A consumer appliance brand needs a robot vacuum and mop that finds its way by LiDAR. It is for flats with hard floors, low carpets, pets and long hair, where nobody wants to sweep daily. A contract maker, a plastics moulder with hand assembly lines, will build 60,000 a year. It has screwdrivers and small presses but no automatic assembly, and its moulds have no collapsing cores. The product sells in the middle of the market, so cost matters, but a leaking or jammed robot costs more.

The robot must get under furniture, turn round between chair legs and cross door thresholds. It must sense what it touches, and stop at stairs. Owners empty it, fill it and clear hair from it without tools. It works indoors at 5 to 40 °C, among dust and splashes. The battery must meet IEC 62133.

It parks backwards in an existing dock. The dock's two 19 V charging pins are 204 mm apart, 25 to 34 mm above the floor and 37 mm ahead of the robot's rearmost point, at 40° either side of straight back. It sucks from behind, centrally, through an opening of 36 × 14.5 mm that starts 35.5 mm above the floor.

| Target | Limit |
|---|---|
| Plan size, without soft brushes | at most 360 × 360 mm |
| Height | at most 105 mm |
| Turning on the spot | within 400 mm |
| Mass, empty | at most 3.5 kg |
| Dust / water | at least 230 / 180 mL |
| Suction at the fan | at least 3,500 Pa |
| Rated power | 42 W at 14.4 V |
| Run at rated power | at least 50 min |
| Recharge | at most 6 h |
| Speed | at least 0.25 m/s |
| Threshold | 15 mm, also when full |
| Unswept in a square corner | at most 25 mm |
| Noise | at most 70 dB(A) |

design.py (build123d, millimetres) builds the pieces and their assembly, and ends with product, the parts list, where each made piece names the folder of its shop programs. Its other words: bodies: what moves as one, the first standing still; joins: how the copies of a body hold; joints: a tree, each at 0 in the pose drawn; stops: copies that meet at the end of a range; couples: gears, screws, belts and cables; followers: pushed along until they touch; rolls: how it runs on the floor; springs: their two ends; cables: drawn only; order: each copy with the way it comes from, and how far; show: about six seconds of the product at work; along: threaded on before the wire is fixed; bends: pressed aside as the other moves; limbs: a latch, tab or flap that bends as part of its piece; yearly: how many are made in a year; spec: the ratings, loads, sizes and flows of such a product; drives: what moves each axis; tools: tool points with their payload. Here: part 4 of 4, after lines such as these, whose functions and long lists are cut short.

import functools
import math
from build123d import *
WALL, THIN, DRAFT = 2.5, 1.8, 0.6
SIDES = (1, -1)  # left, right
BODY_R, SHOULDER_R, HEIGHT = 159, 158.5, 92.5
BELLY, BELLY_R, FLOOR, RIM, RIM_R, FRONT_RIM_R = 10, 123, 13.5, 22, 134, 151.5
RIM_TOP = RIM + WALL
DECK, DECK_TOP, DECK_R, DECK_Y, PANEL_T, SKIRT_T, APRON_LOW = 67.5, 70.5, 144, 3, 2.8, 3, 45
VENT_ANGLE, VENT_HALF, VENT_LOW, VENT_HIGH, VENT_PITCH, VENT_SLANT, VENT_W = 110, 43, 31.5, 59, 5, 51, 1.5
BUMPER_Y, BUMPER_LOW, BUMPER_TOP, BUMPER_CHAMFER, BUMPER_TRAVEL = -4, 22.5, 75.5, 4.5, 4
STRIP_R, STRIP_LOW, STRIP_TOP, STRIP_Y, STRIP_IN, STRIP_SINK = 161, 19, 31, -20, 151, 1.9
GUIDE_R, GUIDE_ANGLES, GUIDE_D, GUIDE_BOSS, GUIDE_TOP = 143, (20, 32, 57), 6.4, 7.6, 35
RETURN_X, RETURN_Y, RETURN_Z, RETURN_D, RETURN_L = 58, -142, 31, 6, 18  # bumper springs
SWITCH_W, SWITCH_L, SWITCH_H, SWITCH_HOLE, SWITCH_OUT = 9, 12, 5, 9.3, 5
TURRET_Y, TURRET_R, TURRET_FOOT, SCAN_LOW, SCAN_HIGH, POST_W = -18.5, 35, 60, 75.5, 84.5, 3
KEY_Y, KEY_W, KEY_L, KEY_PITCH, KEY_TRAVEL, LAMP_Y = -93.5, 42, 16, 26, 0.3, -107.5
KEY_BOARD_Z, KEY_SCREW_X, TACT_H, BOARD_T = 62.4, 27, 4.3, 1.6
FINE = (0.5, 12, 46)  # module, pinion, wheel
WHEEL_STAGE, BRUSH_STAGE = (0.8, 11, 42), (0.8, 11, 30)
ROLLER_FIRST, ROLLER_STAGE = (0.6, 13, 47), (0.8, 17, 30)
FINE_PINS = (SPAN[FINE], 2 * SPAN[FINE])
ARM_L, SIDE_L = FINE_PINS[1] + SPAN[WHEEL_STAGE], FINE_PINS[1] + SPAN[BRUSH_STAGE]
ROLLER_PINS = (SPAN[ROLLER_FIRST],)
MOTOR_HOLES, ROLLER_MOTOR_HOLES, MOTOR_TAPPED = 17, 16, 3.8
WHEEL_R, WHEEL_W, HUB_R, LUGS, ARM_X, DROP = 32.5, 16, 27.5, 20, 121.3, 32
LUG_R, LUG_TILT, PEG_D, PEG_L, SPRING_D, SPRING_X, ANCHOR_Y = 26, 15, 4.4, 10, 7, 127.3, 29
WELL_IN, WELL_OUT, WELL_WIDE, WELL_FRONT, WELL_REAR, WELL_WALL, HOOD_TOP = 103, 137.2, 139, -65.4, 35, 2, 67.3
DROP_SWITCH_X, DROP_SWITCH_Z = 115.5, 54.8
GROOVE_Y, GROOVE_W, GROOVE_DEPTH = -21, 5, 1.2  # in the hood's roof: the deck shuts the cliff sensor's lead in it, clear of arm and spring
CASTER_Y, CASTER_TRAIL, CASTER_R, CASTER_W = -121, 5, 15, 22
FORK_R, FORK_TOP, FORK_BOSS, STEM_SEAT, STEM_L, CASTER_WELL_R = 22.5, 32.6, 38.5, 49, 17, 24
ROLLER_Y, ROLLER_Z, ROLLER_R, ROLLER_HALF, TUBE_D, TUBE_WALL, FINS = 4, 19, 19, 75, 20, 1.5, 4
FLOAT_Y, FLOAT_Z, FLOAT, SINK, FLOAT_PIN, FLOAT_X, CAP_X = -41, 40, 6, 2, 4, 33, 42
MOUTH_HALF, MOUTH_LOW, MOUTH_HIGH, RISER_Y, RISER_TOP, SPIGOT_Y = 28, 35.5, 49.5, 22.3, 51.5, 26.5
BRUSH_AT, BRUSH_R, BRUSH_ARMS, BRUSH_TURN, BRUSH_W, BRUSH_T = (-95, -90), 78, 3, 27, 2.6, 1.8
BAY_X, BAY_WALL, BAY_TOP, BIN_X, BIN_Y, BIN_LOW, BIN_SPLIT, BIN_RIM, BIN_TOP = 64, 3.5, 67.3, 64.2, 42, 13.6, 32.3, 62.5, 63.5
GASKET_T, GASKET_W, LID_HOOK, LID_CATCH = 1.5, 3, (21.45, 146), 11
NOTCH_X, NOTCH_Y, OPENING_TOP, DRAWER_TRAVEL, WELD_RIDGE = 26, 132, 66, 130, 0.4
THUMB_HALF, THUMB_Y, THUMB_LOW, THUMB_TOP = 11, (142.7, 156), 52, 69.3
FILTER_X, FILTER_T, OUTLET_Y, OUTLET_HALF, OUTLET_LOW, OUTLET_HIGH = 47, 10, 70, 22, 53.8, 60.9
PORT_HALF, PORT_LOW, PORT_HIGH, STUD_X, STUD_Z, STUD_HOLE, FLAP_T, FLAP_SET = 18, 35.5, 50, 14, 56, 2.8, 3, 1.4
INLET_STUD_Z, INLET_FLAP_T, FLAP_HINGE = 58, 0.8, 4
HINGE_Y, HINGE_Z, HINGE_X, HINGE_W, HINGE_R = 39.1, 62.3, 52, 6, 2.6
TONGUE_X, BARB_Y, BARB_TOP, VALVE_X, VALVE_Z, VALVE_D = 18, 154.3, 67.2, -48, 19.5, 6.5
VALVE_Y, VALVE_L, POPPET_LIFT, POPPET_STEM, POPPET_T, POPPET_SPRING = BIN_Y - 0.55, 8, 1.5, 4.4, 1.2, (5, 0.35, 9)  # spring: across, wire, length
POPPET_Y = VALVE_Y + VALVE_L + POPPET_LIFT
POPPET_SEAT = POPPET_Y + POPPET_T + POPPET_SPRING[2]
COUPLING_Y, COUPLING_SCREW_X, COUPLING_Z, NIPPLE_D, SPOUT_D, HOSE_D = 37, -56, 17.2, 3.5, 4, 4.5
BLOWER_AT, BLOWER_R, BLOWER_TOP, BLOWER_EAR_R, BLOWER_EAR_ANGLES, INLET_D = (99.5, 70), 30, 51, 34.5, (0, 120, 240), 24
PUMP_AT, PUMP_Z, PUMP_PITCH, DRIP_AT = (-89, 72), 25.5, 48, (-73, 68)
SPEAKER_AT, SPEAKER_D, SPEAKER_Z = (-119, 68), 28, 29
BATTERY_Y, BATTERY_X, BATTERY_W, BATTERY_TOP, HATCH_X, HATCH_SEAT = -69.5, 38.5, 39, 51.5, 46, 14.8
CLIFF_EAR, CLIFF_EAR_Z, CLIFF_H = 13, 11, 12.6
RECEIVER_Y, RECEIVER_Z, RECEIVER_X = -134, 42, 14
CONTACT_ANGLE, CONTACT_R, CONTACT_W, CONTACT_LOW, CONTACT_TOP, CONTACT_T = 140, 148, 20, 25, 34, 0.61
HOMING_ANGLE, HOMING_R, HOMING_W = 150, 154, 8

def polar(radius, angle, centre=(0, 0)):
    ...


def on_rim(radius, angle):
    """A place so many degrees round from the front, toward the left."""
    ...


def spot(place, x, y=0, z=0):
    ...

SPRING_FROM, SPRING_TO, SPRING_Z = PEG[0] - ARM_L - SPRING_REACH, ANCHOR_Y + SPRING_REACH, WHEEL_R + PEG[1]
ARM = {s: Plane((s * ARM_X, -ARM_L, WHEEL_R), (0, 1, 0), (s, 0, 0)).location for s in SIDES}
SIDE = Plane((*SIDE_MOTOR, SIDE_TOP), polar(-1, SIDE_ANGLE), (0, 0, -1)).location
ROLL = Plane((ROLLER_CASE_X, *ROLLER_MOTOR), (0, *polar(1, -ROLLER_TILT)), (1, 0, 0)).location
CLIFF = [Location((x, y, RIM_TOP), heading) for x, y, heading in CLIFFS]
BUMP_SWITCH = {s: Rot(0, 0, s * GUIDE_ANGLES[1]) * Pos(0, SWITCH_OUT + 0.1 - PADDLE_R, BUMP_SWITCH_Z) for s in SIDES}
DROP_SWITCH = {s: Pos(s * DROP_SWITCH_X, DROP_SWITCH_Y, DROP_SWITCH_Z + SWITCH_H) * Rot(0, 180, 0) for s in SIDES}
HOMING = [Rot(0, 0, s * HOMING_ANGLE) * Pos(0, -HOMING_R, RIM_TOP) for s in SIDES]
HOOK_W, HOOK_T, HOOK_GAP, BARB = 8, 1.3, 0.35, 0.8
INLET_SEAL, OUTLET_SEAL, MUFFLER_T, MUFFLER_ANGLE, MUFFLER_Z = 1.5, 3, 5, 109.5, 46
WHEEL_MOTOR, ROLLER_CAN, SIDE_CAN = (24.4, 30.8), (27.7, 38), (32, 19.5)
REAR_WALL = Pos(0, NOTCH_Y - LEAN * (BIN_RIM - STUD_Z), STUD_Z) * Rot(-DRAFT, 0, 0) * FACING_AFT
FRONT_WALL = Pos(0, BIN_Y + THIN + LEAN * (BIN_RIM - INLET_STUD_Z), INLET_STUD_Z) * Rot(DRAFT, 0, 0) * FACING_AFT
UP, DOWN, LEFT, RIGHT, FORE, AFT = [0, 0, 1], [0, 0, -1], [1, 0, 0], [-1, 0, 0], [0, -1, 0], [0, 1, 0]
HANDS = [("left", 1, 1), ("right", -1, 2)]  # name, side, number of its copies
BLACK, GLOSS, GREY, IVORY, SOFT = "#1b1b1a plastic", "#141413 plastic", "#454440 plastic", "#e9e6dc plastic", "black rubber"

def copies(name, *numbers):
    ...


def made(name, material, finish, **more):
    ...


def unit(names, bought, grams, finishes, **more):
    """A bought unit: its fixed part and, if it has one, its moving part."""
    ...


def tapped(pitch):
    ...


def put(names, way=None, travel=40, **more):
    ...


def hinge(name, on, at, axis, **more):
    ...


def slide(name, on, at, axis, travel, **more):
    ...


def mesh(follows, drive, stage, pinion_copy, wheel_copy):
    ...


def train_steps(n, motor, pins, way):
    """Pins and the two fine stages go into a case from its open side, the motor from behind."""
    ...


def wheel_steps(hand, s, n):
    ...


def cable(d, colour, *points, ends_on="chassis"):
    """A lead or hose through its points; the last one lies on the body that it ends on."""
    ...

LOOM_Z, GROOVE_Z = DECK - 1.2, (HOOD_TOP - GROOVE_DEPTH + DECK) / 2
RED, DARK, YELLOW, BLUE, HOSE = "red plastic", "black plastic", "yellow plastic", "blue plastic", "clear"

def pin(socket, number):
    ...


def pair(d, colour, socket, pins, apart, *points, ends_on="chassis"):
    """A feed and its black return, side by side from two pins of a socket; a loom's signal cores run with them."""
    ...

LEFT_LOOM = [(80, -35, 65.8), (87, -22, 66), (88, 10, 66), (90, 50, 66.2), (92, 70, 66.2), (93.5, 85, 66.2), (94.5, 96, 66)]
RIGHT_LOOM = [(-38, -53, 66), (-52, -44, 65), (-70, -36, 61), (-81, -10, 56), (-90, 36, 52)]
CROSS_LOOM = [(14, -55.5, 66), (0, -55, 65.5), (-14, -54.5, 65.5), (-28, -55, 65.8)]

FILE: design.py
# Service loops, which lie on the main board: with them the top can be held 100 above it
SCANNER_LOOP = [(x, y, LOOM_Z) for x, y in ((-11, -65), (2, -69), (26, -67), (37, -71), (37, -79), (26, -82), (0, -80), (-20, -75), (-30, -66))]
KEY_LOOP = [(x, y, LOOM_Z) for x, y in ((-18, -123), (0, -123), (30, -124), (42, -121), (42, -113), (30, -112), (4, -118), (-9, -118.5), (-14.5, -114.5))]
WHEEL_SOCKET = (8.7, 0, -WHEEL_MOTOR[1] - 6.6)

product = {
    "name": "LiDAR robot vacuum and mop",
    "yearly": 60000,
    "pieces": {
        **made("Chassis", "PC-ABS", BLACK), **made("Upper shell", "PC-ABS", "#222220 plastic"), **made("Top panel", "PC", GLOSS), **made("Turret guard", "PC-ABS", "#242423 plastic"),
        **made("Turret cap", "aluminium 5052-H32", "dark grey anodised"), **made("Key", "PC", GREY), **made("Bumper", "PC-ABS", GREY), **made("Bumper strip", "PC-ABS", BLACK),
        **made("Front window", "PC", "#0b0b0a plastic"), **made("Bumper spring", "stainless steel 304", "stainless steel"), **made("Wheel spring", "stainless steel 304", "stainless steel"),
        **made("Left arm", "PA6-GF30", BLACK), **made("Right arm", "PA6-GF30", BLACK), **made("Arm cover", "PA6-GF30", BLACK), **made("Left hood", "PC-ABS", BLACK), **made("Right hood", "PC-ABS", BLACK),
        **made("Motor pinion", "acetal (POM)", IVORY), **made("First gear", "PA6", IVORY), **made("Second gear", "acetal (POM)", IVORY), **made("Wheel gear", "PA6", IVORY),
        **made("Axle", "cold-heading steel C10C", "nickel"), **made("Wheel hub", "PA6", GREY), **made("Tyre", "TPU", SOFT),
        **made("Caster fork", "acetal (POM)", BLACK), **made("Caster half", "ABS", BLACK), **made("Caster stem", "cold-heading steel C10C", "nickel"),
        **made("Caster axle", "cold-heading steel C10C", "nickel"), **made("Front weight", "mild steel S235", "zinc steel"),
        **made("Roller housing", "PC-ABS", BLACK), **made("Roller gear case", "PA6-GF30", BLACK), **made("Roller gear cover", "PA6-GF30", BLACK), **made("Roller pinion", "acetal (POM)", IVORY),
        **made("Roller idler gear", "PA6", IVORY), **made("Roller gear", "acetal (POM)", IVORY), **made("Drive dog", "acetal (POM)", IVORY),

        **made("Roller tube", "aluminium 6063-T6", "aluminium"), **made("Roller sleeve", "silicone", "#55585c rubber"), **made("Drive cap", "PC-ABS", GREY), **made("Idle cap", "PC-ABS", GREY),
        **made("Bearing block", "ABS", GREY), **made("Roller guard", "PC-ABS", BLACK), **made("Scraper lip", "rubber EPDM", SOFT), **made("Mouth seal", "silicone", SOFT), **made("Pivot cap", "acetal (POM)", IVORY),
        **made("Brush gear case", "PA6-GF30", BLACK), **made("Brush gear cover", "PA6-GF30", BLACK), **made("Brush gear", "PA6", IVORY), **made("Side brush", "TPU", SOFT),
        **made("Water tank", "PC", "#2c2d30 plastic"), **made("Dust box", "PC", "#2c2d30 plastic"), **made("Bin lid", "PC", BLACK), **made("Lid gasket", "foam", "#303030 foam"), **made("Fill plug", "silicone", SOFT),
        **made("Hinge pin", "cold-heading steel C10C", "nickel"), **made("Tank valve", "silicone", "#c8c8c8 rubber"), **made("Emptying flap", "silicone", SOFT), **made("Water coupling", "acetal (POM)", IVORY),
        **made("Valve poppet", "acetal (POM)", IVORY), **made("Valve spring", "stainless steel 304", "stainless steel"), **made("Inlet flap", "silicone", SOFT), **made("Filter seal", "foam", "#303030 foam"),
        **made("Blower duct", "ABS", BLACK), **made("Inlet seal", "foam", "#303030 foam"), **made("Outlet seal", "foam", "#303030 foam"), **made("Muffler", "foam", "#303030 foam"),
        **made("Mop holder", "PC-ABS", BLACK), **made("Mop cloth", "fabric", "#6b7078 fabric"), **made("Battery hatch", "PC-ABS", BLACK), **made("Charging contact", "brass C260", "nickel"),
        **made("Main board", "FR4", "green"), **made("Key board", "FR4", "green"), **made("Receiver board", "FR4", "green"),
        **unit(["Wheel motor", "Wheel motor rotor"], "DC motor RK-370 12 V 5 W 5000 rpm with Hall encoder", (42, 20), ("zinc steel", "steel"), threads=tapped(MOTOR_HOLES)),
        **unit(["Roller motor", "Roller motor rotor"], "DC motor RS-385 14.4 V 10 W 7600 rpm", (56, 26), ("zinc steel", "steel"), threads=tapped(ROLLER_MOTOR_HOLES)),
        **unit(["Brush motor", "Brush motor rotor"], "DC motor RF-500 12 V 1.5 W 6400 rpm", (31, 14), ("zinc steel", "steel"), threads=tapped(MOTOR_HOLES)),
        **unit(["Scanner base", "Scanner head"], "360 degree laser scanner 5 V 2 W with belt motor", (105, 55), (DARK, "#101010 plastic")),
        **unit(["Blower", "Blower impeller"], "brushless blower motor 14.4 V 25 W 30000 rpm 4000 Pa with scroll and driver", (105, 25), (DARK, IVORY)),
        **unit(["Switch", "Switch plunger"], "detector switch 30 V 0.1 A, trips at 1.5 mm, 4.5 mm travel", (0.8, 0.1), (DARK, RED)),
        **unit(["Key switch", "Key switch stem"], "tactile switch 6 x 6 x 4.3, 24 V 50 mA", (0.2, 0.05), ("steel", DARK)),
        **unit(["Pump"], "micro diaphragm water pump 5 V 1 W", (28,), (IVORY,)),
        **unit(["Battery"], "lithium-ion battery pack 4S1P 18650, 14.4 V 3200 mAh, with protection board and thermistor", (200,), (BLUE,)),
        **unit(["Cliff sensor"], "infrared reflective cliff sensor module 3.3 V", (3,), ("#2a1416 plastic",)),
        **unit(["Homing receiver"], "infrared receiver module 38 kHz 3.3 V", (1,), ("#2a1416 plastic",)),
        **unit(["Speaker"], "speaker 28 mm 8 ohm 1 W", (8,), (DARK,)),
        **unit(["Filter"], "pleated HEPA filter H11 with mesh and pull tab, 83 x 28 x 10", (9,), ("white paper",)),
        **unit(["Bush"], "flanged sintered bronze bush 4 x 7 x 12, flange 9 x 1", (2.3,), ("bronze",), material="sintered bronze"),
        **unit(["Bristle tuft"], "tuft of nylon bristles, 0.2 mm filament, 52 long", (0.2,), (DARK,), material="PA6"),
        "Axle ring": {"bought": "DIN6799 2.3"},
        "Bearing inner ring": {"bought": "BEARING 684"}, "Bearing outer ring": {"bought": "BEARING 684"},
        "Gear pin": {"bought": "ISO2338 2x14"}, "Motor screw": {"bought": "ISO7045 M2.5x5"},  # the motor screws go in with thread locker
        **{f"{name} screw": {"bought": "TAPPING 2.9x9.5"} for name in ("Shell", "Scanner", "Hood", "Pivot", "Brush case", "Pump", "Contact", "Board")},
        **{f"{name} screw": {"bought": "TAPPING 2.2x6.5"} for name in ("Key board", "Cover", "Roller case", "Coupling", "Hatch", "Receiver", "Cliff", "Peg")},
        "Blower screw": {"bought": "TAPPING 2.9x13"}, "Switch screw": {"bought": "TAPPING 2.2x9.5"}, "Strip screw": {"bought": "TAPPING 2.2x9.5"}, "Peg washer": {"bought": "ISO7089 M2.5"},
    },
    "bodies": {
        "chassis": ["Chassis-1"],
        **{name: listed for hand, s, n in HANDS for name, listed in {
            f"{hand} arm": [f"{hand.title()} arm-1", f"Arm cover-{n}", f"Wheel motor-{n}", f"Bush-{n}", f"Peg washer-{n}", f"Peg screw-{n}", *copies("Gear pin", 2 * n - 1, 2 * n), *copies("Motor screw", 2 * n - 1, 2 * n),
                            *copies("Cover screw", *range(3 * n - 2, 3 * n + 1))],
            f"{hand} wheel": [f"Wheel hub-{n}", f"Tyre-{n}", f"Axle-{n}", f"Axle ring-{n}", f"Wheel gear-{n}"],
            f"{hand} second gear": [f"Second gear-{n}"], f"{hand} first gear": [f"First gear-{n}"], f"{hand} rotor": [f"Wheel motor rotor-{n}", f"Motor pinion-{n}"],
            f"{hand} bumper switch": [f"Switch plunger-{n}"], f"{hand} drop switch": [f"Switch plunger-{n + 2}"]}.items()},
        "caster swivel": ["Caster fork-1", "Caster stem-1", "Caster axle-1"], "caster roller": copies("Caster half", 1, 2),
        "roller float": ["Roller housing-1", "Roller gear case-1", "Roller gear cover-1", "Roller motor-1", "Bush-3", "Gear pin-8", "Bearing block-1", "Bearing outer ring-1", "Roller guard-1", "Scraper lip-1",
                         *copies("Roller case screw", 1, 2), *copies("Motor screw", 7, 8), *copies("Cover screw", 10, 11, 12)],
        "roller": ["Roller tube-1", "Roller sleeve-1", "Drive cap-1", "Idle cap-1", "Bearing inner ring-1", "Drive dog-1", "Axle-3", "Roller gear-1"],
        "roller idler": ["Roller idler gear-1"], "roller rotor": ["Roller motor rotor-1", "Roller pinion-1"],
        "side brush": ["Side brush-1", *copies("Bristle tuft", 1, 2, 3), "Brush gear-1"], "brush second gear": ["Second gear-3"], "brush first gear": ["First gear-3"], "brush rotor": ["Brush motor rotor-1", "Motor pinion-3"],
        "scanner": ["Scanner head-1"], "blower": ["Blower impeller-1"],
        "bumper": ["Bumper-1", "Bumper strip-1", "Front window-1", *copies("Strip screw", *range(1, 7))],
        "key": ["Key-1", *copies("Key switch stem", 1, 2)],
        "drawer": ["Dust box-1", "Water tank-1", "Filter-1", *copies("Filter seal", 1, 2), "Fill plug-1", "Tank valve-1", "Inlet flap-1", "Emptying flap-1", *copies("Hinge pin", 1, 2)],
        "bin lid": ["Bin lid-1", "Lid gasket-1"], "poppet": ["Valve poppet-1"],
    },
    "joins": [
        ["Top panel-1", "Upper shell-1", "glue"], ["Turret cap-1", "Turret guard-1", "glue"],  # by double-sided tape
        ["Front window-1", "Bumper-1", "glue"], ["Speaker-1", "Chassis-1", "glue"],
        *[[f"Key switch-{n}", "Key board-1", "solder"] for n in (1, 2)],
        *[[f"Gear pin-{k + 1}", case, "press"] for k, case in enumerate(["Left arm-1"] * 2 + ["Right arm-1"] * 2 + ["Brush gear case-1"] * 3 + ["Roller gear case-1"])],
        *[[f"Bush-{k + 1}", case, "press"] for k, case in enumerate(["Left arm-1", "Right arm-1", "Roller gear case-1"])],
        *[join for n in (1, 2) for join in ([f"Motor pinion-{n}", f"Wheel motor rotor-{n}", "press"], [f"Wheel gear-{n}", f"Axle-{n}", "press"], [f"Wheel hub-{n}", f"Axle-{n}", "press"],
                                            [f"Tyre-{n}", f"Wheel hub-{n}", "overmould"], [f"Hinge pin-{n}", "Dust box-1", "press"])],
        ["Motor pinion-3", "Brush motor rotor-1", "press"], ["Side brush-1", "Brush gear-1", "press"], ["Caster stem-1", "Caster fork-1", "press"], ["Caster axle-1", "Caster fork-1", "snap"],
        ["Roller pinion-1", "Roller motor rotor-1", "press"], ["Roller gear-1", "Axle-3", "press"], ["Drive dog-1", "Axle-3", "press"], ["Drive cap-1", "Roller tube-1", "glue"],
        ["Idle cap-1", "Roller tube-1", "glue"], ["Roller sleeve-1", "Roller tube-1", "glue"], ["Bearing inner ring-1", "Idle cap-1", "press"], ["Bearing outer ring-1", "Bearing block-1", "press"],
        ["Roller guard-1", "Roller housing-1", "snap"], ["Scraper lip-1", "Roller guard-1", "glue"], *[["Side brush-1", tuft, "overmould"] for tuft in copies("Bristle tuft", 1, 2, 3)],
        ["Caster half-1", "Caster half-2", "weld"], ["Water tank-1", "Dust box-1", "weld"],  # ultrasonic
        *[[f"Homing receiver-{n}", "Chassis-1", "glue"] for n in (1, 2)], ["Fill plug-1", "Dust box-1", "press"],
        ["Tank valve-1", "Water tank-1", "press"], ["Emptying flap-1", "Dust box-1", "press"], ["Inlet flap-1", "Dust box-1", "press"],  # each is pulled through until its barbs spring out behind the wall
        *[[f"Filter seal-{n}", "Filter-1", "glue"] for n in (1, 2)],
        ["Inlet seal-1", "Blower-1", "glue"], ["Outlet seal-1", "Blower duct-1", "glue"], ["Muffler-1", "Upper shell-1", "glue"], ["Lid gasket-1", "Bin lid-1", "glue"],
        *[[f"Front weight-{n}", "Chassis-1", "glue"] for n in (1, 2)],
        ["Mop holder-1", "Chassis-1", "snap"], ["Mop cloth-1", "Mop holder-1", "glue"],  # the cloth sticks on by hook-and-loop tape
    ],
    "joints": [
        *[joint for hand, s, n in HANDS for joint in (
            hinge(f"{hand} arm", "chassis", spot(ARM[s], 0), RIGHT, range=[0, DROP], lifted=True),
            hinge(f"{hand} wheel", f"{hand} arm", spot(ARM[s], ARM_L), LEFT), hinge(f"{hand} second gear", f"{hand} arm", spot(ARM[s], FINE_PINS[1]), LEFT),
            hinge(f"{hand} first gear", f"{hand} arm", spot(ARM[s], FINE_PINS[0]), LEFT), hinge(f"{hand} rotor", f"{hand} arm", spot(ARM[s], 0), LEFT),
            slide(f"{hand} bumper switch", "chassis", spot(BUMP_SWITCH[s], 0, 0, SWITCH_H / 2), [*on_rim(-1, s * GUIDE_ANGLES[1]), 0], 4.5),
            slide(f"{hand} drop switch", "chassis", spot(DROP_SWITCH[s], 0, 0, SWITCH_H / 2), AFT, 4.5))],
        hinge("caster swivel", "chassis", (0, CASTER_Y, FORK_BOSS), UP), hinge("caster roller", "caster swivel", (0, CASTER_Y - CASTER_TRAIL, CASTER_R), LEFT),
        hinge("roller float", "chassis", (0, FLOAT_Y, FLOAT_Z), LEFT, range=[-SINK, FLOAT], holds_by="load", lifted=True), hinge("roller", "roller float", (0, ROLLER_Y, ROLLER_Z), LEFT),
        hinge("roller idler", "roller float", spot(ROLL, ROLLER_PINS[0]), LEFT), hinge("roller rotor", "roller float", spot(ROLL, 0), LEFT),
        hinge("side brush", "chassis", (*BRUSH_AT, RIM), UP), hinge("brush second gear", "chassis", spot(SIDE, FINE_PINS[1]), UP),
        hinge("brush first gear", "chassis", spot(SIDE, FINE_PINS[0]), UP), hinge("brush rotor", "chassis", spot(SIDE, 0), UP),
        hinge("scanner", "chassis", (0, TURRET_Y, DECK), UP), hinge("blower", "chassis", (*BLOWER_AT, BLOWER_TOP - 20), UP),
        slide("bumper", "chassis", (0, -GUIDE_R, RIM_TOP), AFT, BUMPER_TRAVEL),  # it also sways and yaws in its windows, so that a blow on the flank trips the switch of that side
        slide("key", "chassis", (0, KEY_Y, DECK_TOP), DOWN, KEY_TRAVEL, holds_by="hand"),  # it rocks onto either switch, whose dome brings it back
        slide("drawer", "chassis", (0, BIN_Y, BIN_SPLIT), AFT, DRAWER_TRAVEL, comes_out=True, after={"latch": 4.5}),
        hinge("bin lid", "drawer", (0, HINGE_Y, HINGE_Z), LEFT, range=[0, 125], holds_by="hand", after={"drawer": DRAWER_TRAVEL, "left catch": 6.5, "right catch": 6.5}),
        {**slide("poppet", "drawer", (VALVE_X, POPPET_Y, VALVE_Z), AFT, 0), "range": [-POPPET_LIFT, 0]},
    ],
    "limbs": [
        {"name": "latch", "of": "Bin lid-1", "box": [[-TONGUE_X - 1, NOTCH_Y + 1, THUMB_LOW - 3], [TONGUE_X + 1, 165, BARB_TOP + 1]], "at": [0, NOTCH_Y + 1, BIN_TOP + THIN / 2], "axis": RIGHT, "range": [0, 4.5]},
        *[{"name": f"{hand} catch", "of": "Bin lid-1", "box": [[s * LID_HOOK[0] - 2, LID_HOOK[1] - HOOK_W, BIN_TOP - LID_CATCH - 8], [s * LID_HOOK[0] + 2, LID_HOOK[1] + HOOK_W, BIN_TOP - 0.1]],
           "at": [s * (LID_HOOK[0] + HOOK_T / 2), LID_HOOK[1], BIN_TOP - 0.1], "axis": [0, -s, 0], "range": [0, 6.5]} for hand, s, n in HANDS],
        {"name": "emptying flap", "of": "Emptying flap-1", "box": [[-30, -30, -2], [30, -FLAP_HINGE, 4]], "at": list(spot(REAR_WALL, 0, -FLAP_HINGE, FLAP_T / 2)), "axis": LEFT, "range": [0, 50]},
        {"name": "inlet flap", "of": "Inlet flap-1", "box": [[-35, -30, -1], [35, -FLAP_HINGE, 2]], "at": list(spot(FRONT_WALL, 0, -FLAP_HINGE, INLET_FLAP_T / 2)), "axis": LEFT, "range": [0, 75]},
    ],
    "stops": [
        *[{"joint": f"{hand} arm", "at": at, "between": [f"{hand.title()} arm-1", f"{hand.title()} hood-1"]} for hand, s, n in HANDS for at in (0, DROP)],
        *[{"joint": "bumper", "at": at, "between": ["Bumper strip-1", "Chassis-1"]} for at in (0, BUMPER_TRAVEL)],
        {"joint": "roller float", "at": -SINK, "between": ["Roller housing-1", "Chassis-1"]}, {"joint": "roller float", "at": FLOAT, "between": ["Roller housing-1", "Upper shell-1"]},
        {"joint": "drawer", "at": 0, "between": ["Water tank-1", "Chassis-1"]}, {"joint": "poppet", "at": -POPPET_LIFT, "between": ["Valve poppet-1", "Tank valve-1"]},
    ],
    "bends": [["Mouth seal-1", "Roller housing-1"], ["Mouth seal-1", "Dust box-1"]],
    "couples": [
        *[couple for hand, s, n in HANDS for couple in (mesh(f"{hand} second gear", f"{hand} wheel", WHEEL_STAGE, f"Second gear-{n}", f"Wheel gear-{n}"),
                                                        mesh(f"{hand} first gear", f"{hand} second gear", FINE, f"First gear-{n}", f"Second gear-{n}"),
                                                        mesh(f"{hand} rotor", f"{hand} first gear", FINE, f"Motor pinion-{n}", f"First gear-{n}"))],
        mesh("brush second gear", "side brush", BRUSH_STAGE, "Second gear-3", "Brush gear-1"), mesh("brush first gear", "brush second gear", FINE, "First gear-3", "Second gear-3"),
        mesh("brush rotor", "brush first gear", FINE, "Motor pinion-3", "First gear-3"),
        mesh("roller idler", "roller", ROLLER_STAGE, "Roller idler gear-1", "Roller gear-1"), mesh("roller rotor", "roller idler", ROLLER_FIRST, "Roller pinion-1", "Roller idler gear-1"),
    ],
    "followers": [follower for hand, s, n in HANDS for follower in ({"joint": f"{hand} bumper switch", "between": [f"Switch plunger-{n}", "Bumper-1"], "toward": -1},
                                                                    {"joint": f"{hand} drop switch", "between": [f"Switch plunger-{n + 2}", f"{hand.title()} arm-1"], "toward": -1})]
    + [{"joint": "poppet", "between": ["Valve poppet-1", "Water coupling-1"], "toward": -1}],
    "springs": [spring for hand, s, n in HANDS for spring in (
        {"copy": f"Wheel spring-{n}", "from": [f"{hand} arm", [s * SPRING_X, SPRING_FROM, SPRING_Z]], "to": ["chassis", [s * SPRING_X, SPRING_TO, SPRING_Z]]},
        {"copy": f"Bumper spring-{n}", "from": ["bumper", [s * RETURN_X, RETURN_Y, RETURN_Z]], "to": ["chassis", [s * RETURN_X, RETURN_Y + RETURN_L, RETURN_Z]]})]
    + [{"copy": "Valve spring-1", "from": ["poppet", [VALVE_X, POPPET_Y + POPPET_T, VALVE_Z]], "to": ["drawer", [VALVE_X, POPPET_SEAT, VALVE_Z]]}],
    "drives": [
        *[{"joint": f"{hand} wheel", "by": [f"Wheel motor-{n}", f"Wheel motor rotor-{n}"], "rated": 0.1, "peak": 0.48, "speed": 530} for hand, s, n in HANDS],  # 56 to 1, 0.3 m/s
        {"joint": "roller", "by": ["Roller motor-1", "Roller motor rotor-1"], "rated": 0.05, "peak": 0.1, "speed": 7140},  # 6.4 to 1, 1200 rpm
        {"joint": "side brush", "by": ["Brush motor-1", "Brush motor rotor-1"], "rated": 0.03, "peak": 0.06, "speed": 950},  # 40 to 1, 160 rpm
        {"joint": "scanner", "by": ["Scanner base-1", "Scanner head-1"], "rated": 0.003, "peak": 0.008, "speed": 1800},
        {"joint": "blower", "by": ["Blower-1", "Blower impeller-1"], "rated": 0.006, "peak": 0.009, "speed": 180000},
    ],
    "rolls": {"along": FORE, "wheels": [["left wheel", "Tyre-1"], ["right wheel", "Tyre-2"], ["caster roller", "Caster half-1", "Caster half-2"]]},
    "tools": [{"on": "Dust box-1", "at": [0, 90, BIN_SPLIT], "payload_kg": 0.25}],  # a full tank and bin
    # Rails: battery, 14.4 V, 6.3 A fuse (J1); the peaks below add up to 4.9 A. A P-channel switch cuts it off: the start key shuts the switch, and the controller holds it shut or lets go.
    # 5 V, 2 A from a step-down converter, fed by the battery rail or the dock; 3.3 V, 0.8 A from a regulator. A BQ24650 charges the pack by itself, with 0.8 A from 19 V on the rear contacts (J2).
    # Wheel motors: DRV8870 bridges, 0.59 A peak, with their Hall encoders on J3 and J4. Roller (J5, 1.2 A peak) and side brush (J6, 0.18 A): DRV8870 bridges.
    # These limits give the drives' peak torques; the controller reads all four currents, and stops a motor that stays at its limit.
    # Blower: battery rail, 1.8 A, PWM and speed pulse (J7). Scanner: 5 V, 0.4 A, serial data (J8). Pump: 5 V, 0.2 A, low-side MOSFET (J9). Speaker: class D amplifier (J10).
    # Left and right bumper, drop and cliff sensors: controller inputs (J11, J12). Keys and lamp (J13). Front receivers (J14) and homing receivers (J15).
    # The robot has no stop button: the start key, a lifted wheel or the watchdog sets all bridges to coast.
    "cables": [
        *pair(1.8, RED, "J1", (3, 1), (0, -3, 0), (94.5, -79, 60), (101, -79.5, 55.5), (101.5, -80.5, 46), (95, -81, 35), (84, -81, 29), (73, -81, 33), (66, -81, 43), (58, -81, 48.5), (50.5, -81, 45), (48.5, -81, 34), (46, -81, 24),
              (39, -81, 20.2), (BATTERY_X - 6, -81, 20.2)),  # it sags under the board by the 20 that the pack needs to be plugged in
        *pair(1, RED, "J3", (1, 2), (3, 0, 0), (57, -85, LOOM_Z), (66, -84.5, LOOM_Z), (73, -89, 63), (75, -90, 56), (75, -84, 51), (74, -70, 47), (73, -56, 42), (73, -47, 36), (77, -40.5, 33), spot(ARM[1], *WHEEL_SOCKET),
              ends_on="left arm"),
        *pair(1, RED, "J4", (1, 2), (0, 3, 0), (-41, -77, LOOM_Z), (-48, -80, LOOM_Z), (-62, -81, 64), (-78, -73, 59), (-81, -56, 51), (-76, -46, 43), (-77, -41.5, 35), spot(ARM[-1], *WHEEL_SOCKET), ends_on="right arm"),
        cable(1.4, RED, pin("J5", 1), (42, -48, 61), (41, -41, 61), (39.5, -32, 59), spot(ROLL, -11.1, 0, -ROLLER_CAN[1] - 3), ends_on="roller float"),
        cable(1.4, DARK, pin("J5", 2), (39.5, -48, 61), (38, -41, 60), (37, -32, 56), (36, -20, 48), spot(ROLL, 11.1, 0, -ROLLER_CAN[1] - 3), ends_on="roller float"),
        cable(1, RED, pin("J6", 2), (-40, -56, LOOM_Z), spot(SIDE, -13.2, 0, -SIDE_CAN[1] - 3)),
        cable(1, DARK, pin("J6", 1), (-42, -62, LOOM_Z), (-58, -68, 65.5), spot(SIDE, 13.2, 0, -SIDE_CAN[1] - 3)),
        *pair(1.2, RED, "J7", (4, 3), (-3, 0, 0), (61, -48, 61.5), (68, -43, 63), (80, -38, 65), (90, -26, 65.8), (91, 0, 65), (90.5, 22, 64.5), (90, 34, 64), (90, 39.2, 60.5), (90, 39.7, 52), (90, 39.7, 36), (90.5, 41.5, 29),
              (91, 47, 26.3), (91, BLOWER_AT[1] - 14, 26.3)),
        *pair(1, BLUE, "J8", (1, 2), (-1.5, -1.5, 0), *SCANNER_LOOP, (-37, -54, 64), (-42, -46, 59.5), (-43, TURRET_Y - 19, 57.5)),
        *pair(1, RED, "J9", (1, 2), (-3, 0, 0), *RIGHT_LOOM, (-100, 80, 48), (-101, 95, 41), (-94, 98, 35), (PUMP_AT[0], PUMP_AT[1] + 19, 34)),
        *pair(1, YELLOW, "J10", (1, 2), (-2, -2, 0), (-30, -56, LOOM_Z), *RIGHT_LOOM, (-102, 55, 44), (-109, 60, 36), (-110.5, 60.5, SPEAKER_Z + 1.8)),
        cable(1.4, RED, pin("J2", 1), (74, -46, 62), *LEFT_LOOM, (96, 106, 60), (95, 108, 46), (*on_rim(CONTACT_R - 4.5, CONTACT_ANGLE), CONTACT_TOP + CONTACT_T)),
        cable(1.4, DARK, pin("J2", 2), (70, -48.5, 61.5), (63, -46, 64), (50, -50, 66), (34, -55, 66), *CROSS_LOOM, *RIGHT_LOOM, (-84, 90, 50), (-91, 106, 44), (*on_rim(CONTACT_R - 4.5, -CONTACT_ANGLE), CONTACT_TOP + CONTACT_T)),
        *pair(1, BLUE, "J15", (3, 2), (3, 0, 0), (35, -56, 66), (42, -52, 66), (58, -43, 65.5), *LEFT_LOOM, (92, 110, 61), (87, 124, 46), spot(HOMING[0], 0, 1, HOMING_W)),
        *pair(1, BLUE, "J15", (4, 2), (3, 0, 0), (24, -57, LOOM_Z), *CROSS_LOOM, *RIGHT_LOOM, (-87, 90, 52), (-90, 115, 49), (-86, 126, 43), spot(HOMING[1], 0, 1, HOMING_W)),
        *[lead for s, socket in zip(SIDES, ("J11", "J12")) for lead in (
            *pair(1, YELLOW, socket, (4, 3), (3, 0, 0), (s * 59.5, -105, 65.5), (s * 66, -106.5, 60.5), (s * 68, -108, 50), spot(BUMP_SWITCH[s], 0, 3, SWITCH_H)),
            *pair(1, BLUE, socket, (6, 3), (3, 0, 0), (s * 57, -109, 65.5), (s * 59, -116, 61), (s * 56, -121, 53), (s * 44, -127, 44), (s * 35, -134, 40.5), spot(CLIFF[s < 0], 0, 0, CLIFF_H)),
            *pair(1, YELLOW, socket, (5, 3), (0, 3, 0), (s * 59, -102, 65.8), (s * 66, -101, 65.8), (s * 84, -96, 65.5), (s * 98, -87, 65), (s * 98.5, -73, 65.5), (s * 95, -58, 62), (s * 96, -39, 58), (s * 103, -33, 57.3), (s * (DROP_SWITCH_X - SWITCH_W / 2), -32.5, 57.3)),
            *pair(1, BLUE, socket, (7, 3), (0, 3, 0), (s * 59, -101, 66), (s * 66, -100, 66), (s * 84, -94, 66), (s * 96, -86, 66), (s * 97, -72, 66), (s * 96, -56, 66), (s * 94.5, -32, GROOVE_Z), (s * 96, GROOVE_Y - 2.5, GROOVE_Z),
                  *[(s * x, GROOVE_Y, GROOVE_Z) for x in (WELL_IN - 3, WELL_IN + 2, ARM_X, WELL_WIDE - 2, WELL_WIDE + 2)], (s * 145, GROOVE_Y + 1, 63), (s * 146, -16, 55), (s * 146, -8, 45),
                  spot(CLIFF[2 + (s < 0)], 0, 0, CLIFF_H)))],
        *pair(1, YELLOW, "J13", (1, 2), (-1.5, -1.5, 0), *KEY_LOOP, (-15, KEY_Y - 15.2, KEY_BOARD_Z + BOARD_T + 1.4)),
        *pair(1, RED, "J14", (1, 2), (3, 0, 0), (21, -121, LOOM_Z), (14, -129, 63), (6, -131.5, 57), (0.75, RECEIVER_Y + 3.8, RECEIVER_Z + BOARD_T + 4.5)),
        # silicone hoses: from the tank's coupling to the pump, and from the pump to the drip nozzle over the mop
        cable(HOSE_D, HOSE, (VALVE_X, COUPLING_Y, VALVE_Z + 9), (-49.5, 36.5, 37), (-56, 35, 48), (-67, 35, 58), (-77, 40, 61.5), (-84.5, 49, 60), (-88, 55, 54), (PUMP_AT[0], PUMP_AT[1] - 14.5, PUMP_Z + 22)),
        cable(HOSE_D, HOSE, (PUMP_AT[0], PUMP_AT[1] - 6.5, PUMP_Z + 22), (-89, 68, 55), (-88, 77, 62.5), (-85, 89, 63), (-81, 98, 54.5), (-77, 97, 42.5), (-74.5, 88, 35.5), (-73.5, 77, 32), (-73, 71, 27), (*DRIP_AT, FLOOR + 7)),
    ],
    "order": [
        put("Chassis-1"),
        put(copies("Cliff sensor", 1, 2, 3, 4), UP, 60), put(copies("Cliff screw", 1, 2, 3, 4), UP, 60),
        *[put([f"Switch-{n}", f"Switch plunger-{n}"], UP) for n in (1, 2)], put(copies("Switch screw", 1, 2), UP),
        put(copies("Charging contact", 1, 2), UP), put(copies("Contact screw", 1, 2), UP), put(copies("Homing receiver", 1, 2), UP), put("Speaker-1", UP), put("Pump-1", UP, 50), put(copies("Pump screw", 1, 2), UP, 50),
        put("Water coupling-1", UP, 60), put("Coupling screw-1", UP, 60),
        {"group": "caster ball", "steps": [put("Caster half-1"), put("Caster half-2", RIGHT, 10), put("Caster axle-1", LEFT)]},
        put("Caster fork-1", DOWN), put("Caster stem-1", UP), put("@caster ball", DOWN),  # the stem is pressed in while the fork's boss is free for the anvil
        put(copies("Front weight", 1, 2), UP, 45), put("Receiver board-1", UP), put(copies("Receiver screw", 1, 2), UP),
        {"group": "brush drive", "steps": [put("Brush gear case-1"), *train_steps(3, ["Brush motor-1", "Brush motor rotor-1"], (5, 6, 7), DOWN), put("Brush gear-1", DOWN, 20),
                                           put("Brush gear cover-1", DOWN, 30), put(copies("Cover screw", 7, 8, 9), DOWN, 15)]},
        put("@brush drive", UP, 60), put(copies("Brush case screw", 1, 2), UP),
        *[step for hand in HANDS for step in wheel_steps(*hand)],
        {"group": "roller output", "steps": [put("Roller gear-1"), put("Axle-3", LEFT)]},
        {"group": "roller drive", "steps": [put("Roller gear case-1"), put("Bush-3", RIGHT, 20), put("Gear pin-8", LEFT, 20), put(["Roller motor-1", "Roller motor rotor-1"], RIGHT, 20),
                                            put(copies("Motor screw", 7, 8), LEFT, 20), put("Roller pinion-1", LEFT, 20)]},
        {"group": "roller module", "steps": [put("Roller housing-1"), put("@roller drive", LEFT, 50), put(copies("Roller case screw", 1, 2), LEFT, 20), put("Roller idler gear-1", LEFT, 20),
                                             put("@roller output", LEFT), put("Roller gear cover-1", LEFT, 20), put(copies("Cover screw", 10, 11, 12), LEFT, 15),
                                             put("Drive dog-1", path=[[-12, 0, 0], [0, 0, -30]]), put("Mouth seal-1", AFT, 20)]},
        put("@roller module", UP, 70), put(copies("Pivot cap", 1, 2), UP), put(copies("Pivot screw", 1, 2), UP),
        {"group": "blower", "steps": [put(["Blower-1", "Blower impeller-1"]), put("Inlet seal-1", UP, 10)]}, put("@blower", UP, 50),
        {"group": "duct", "steps": [put("Blower duct-1"), put("Outlet seal-1", RIGHT, 10)]}, put("@duct", UP, 30), put(copies("Blower screw", 1, 2, 3), UP, 30),
        put("Main board-1", UP, 20), put(copies("Board screw", *range(1, 6)), UP, 20),
        {"group": "keys", "steps": [put("Key board-1"), *[put([f"Key switch-{n}", f"Key switch stem-{n}"], UP, 10) for n in (1, 2)]]},
        {"group": "top", "steps": [put("Upper shell-1"), put("Muffler-1", RIGHT, 15), put("Turret guard-1", DOWN, 70), put(["Scanner base-1", "Scanner head-1"], DOWN, 70), put(copies("Scanner screw", 1, 2, 3, 4), DOWN),
                                   put("@keys", DOWN, 50), put(copies("Key board screw", 1, 2), DOWN)]},
        put("@top", UP, 50), put(copies("Shell screw", *range(1, 7)), DOWN, 60),  # the scanner and the keys are plugged in first, while the top is held 100 above the board
        {"group": "bumper", "steps": [put("Bumper-1"), put("Front window-1", AFT, 20), put(copies("Bumper spring", 1, 2), AFT, 20)]}, put("@bumper", FORE, 170), put("Bumper strip-1", DOWN, 35), put(copies("Strip screw", *range(1, 7)), DOWN, 35),
        put("Key-1", UP, 10), put("Top panel-1", UP, 30), put("Turret cap-1", UP, 10),
        put("Battery-1", DOWN, 55), put("Battery hatch-1", DOWN, 20), put(copies("Hatch screw", 1, 2), DOWN, 25),  # the pack is plugged in while it still stands 20 out of its well
        {"group": "idle end", "steps": [put("Bearing block-1"), put(["Bearing outer ring-1", "Bearing inner ring-1"], LEFT, 10)]},
        {"group": "roller", "steps": [put("Roller tube-1"), put("Roller sleeve-1", LEFT, 150), put("Drive cap-1", LEFT, 20), put("Idle cap-1", RIGHT, 20), put("@idle end", RIGHT, 15)]},
        put("@roller", path=[[-12, 0, 0], [0, 0, -45]]),
        {"group": "guard", "steps": [put("Roller guard-1"), put("Scraper lip-1", DOWN, 10)]}, put("@guard", DOWN, 25),
        {"group": "side brush", "steps": [put("Side brush-1"), *[put(f"Bristle tuft-{k + 1}", [*polar(1, BRUSH_TURN + k * 360 / BRUSH_ARMS), 0], 10) for k in range(BRUSH_ARMS)]]}, put("@side brush", DOWN, 25),
        {"group": "filter", "steps": [put("Filter-1"), put("Filter seal-1", FORE, 10), put("Filter seal-2", AFT, 10)]},
        {"group": "lid", "steps": [put("Bin lid-1"), put("Lid gasket-1", DOWN, 20)]},
        {"group": "drawer", "steps": [put("Water tank-1"), put("Valve spring-1", FORE, 25), put("Valve poppet-1", FORE, 20), put("Tank valve-1", FORE, 15), put("Dust box-1", UP, 10),
                                      put("Emptying flap-1", AFT, 35), put("Inlet flap-1", path=[[0, 8, 0], [0, 0, 35]]), put("@filter", UP, 35), put("Fill plug-1", UP, 15),
                                      put("@lid", UP, 25), put("Hinge pin-1", LEFT, 20), put("Hinge pin-2", RIGHT, 20)]},
        put("@drawer", AFT, DRAWER_TRAVEL),
        {"group": "mop", "steps": [put("Mop holder-1"), put("Mop cloth-1", DOWN, 10)]}, put("@mop", DOWN, 25),
    ],
    "show": [
        {"move": {"key": KEY_TRAVEL, "scanner": 180}, "seconds": 0.4},
        {"move": {"key": 0, "roll": 220, "scanner": 1260, "side brush": 900, "roller": 1800, "blower": 3600, "inlet flap": 75}, "seconds": 2.4, "steady": True},
        {"move": {"bumper": BUMPER_TRAVEL, "roller float": FLOAT / 2, "scanner": 1440, "side brush": 1080}, "seconds": 0.4},
        {"move": {"bumper": 0, "roller float": 0, "roll": 0, "scanner": 2160, "side brush": 1800, "roller": 3240, "blower": 6480}, "seconds": 1.6, "steady": True},
        {"move": {"latch": 4.5, "inlet flap": 0}, "seconds": 0.3}, {"move": {"drawer": DRAWER_TRAVEL}, "seconds": 0.9},
        {"move": {"latch": 0, "left catch": 6.5, "right catch": 6.5}, "seconds": 0.2}, {"move": {"bin lid": 80}, "seconds": 0.6},
    ],
    "spec": {"size": [2 * BODY_R, BODY_R + STRIP_R, HEIGHT], "grams": 3000, "volts": 14.4, "watts": 42, "flows": [
        {"of": "air", "in": [0, RISER_Y + 2, MOUTH_LOW + 7], "out": [0, BIN_Y + 30, MOUTH_LOW + 7], "open": {"inlet flap": 75}, "bore": 10},  # roller to dust box
        {"of": "air", "in": [BIN_X - 4, OUTLET_Y, OUTLET_LOW + 4], "out": [*on_rim(BODY_R - SKIRT_T - 4, MUFFLER_ANGLE + 9), VENT_HIGH - 2], "bore": 5},  # filter to the vents beside the muffler
        {"of": "water", "in": [VALVE_X + 10, BIN_Y + 12, VALVE_Z], "out": [VALVE_X, COUPLING_Y, VALVE_Z + 8], "open": {"poppet": 0}, "shut": {"poppet": -POPPET_LIFT}, "bore": 0.6}]},
}
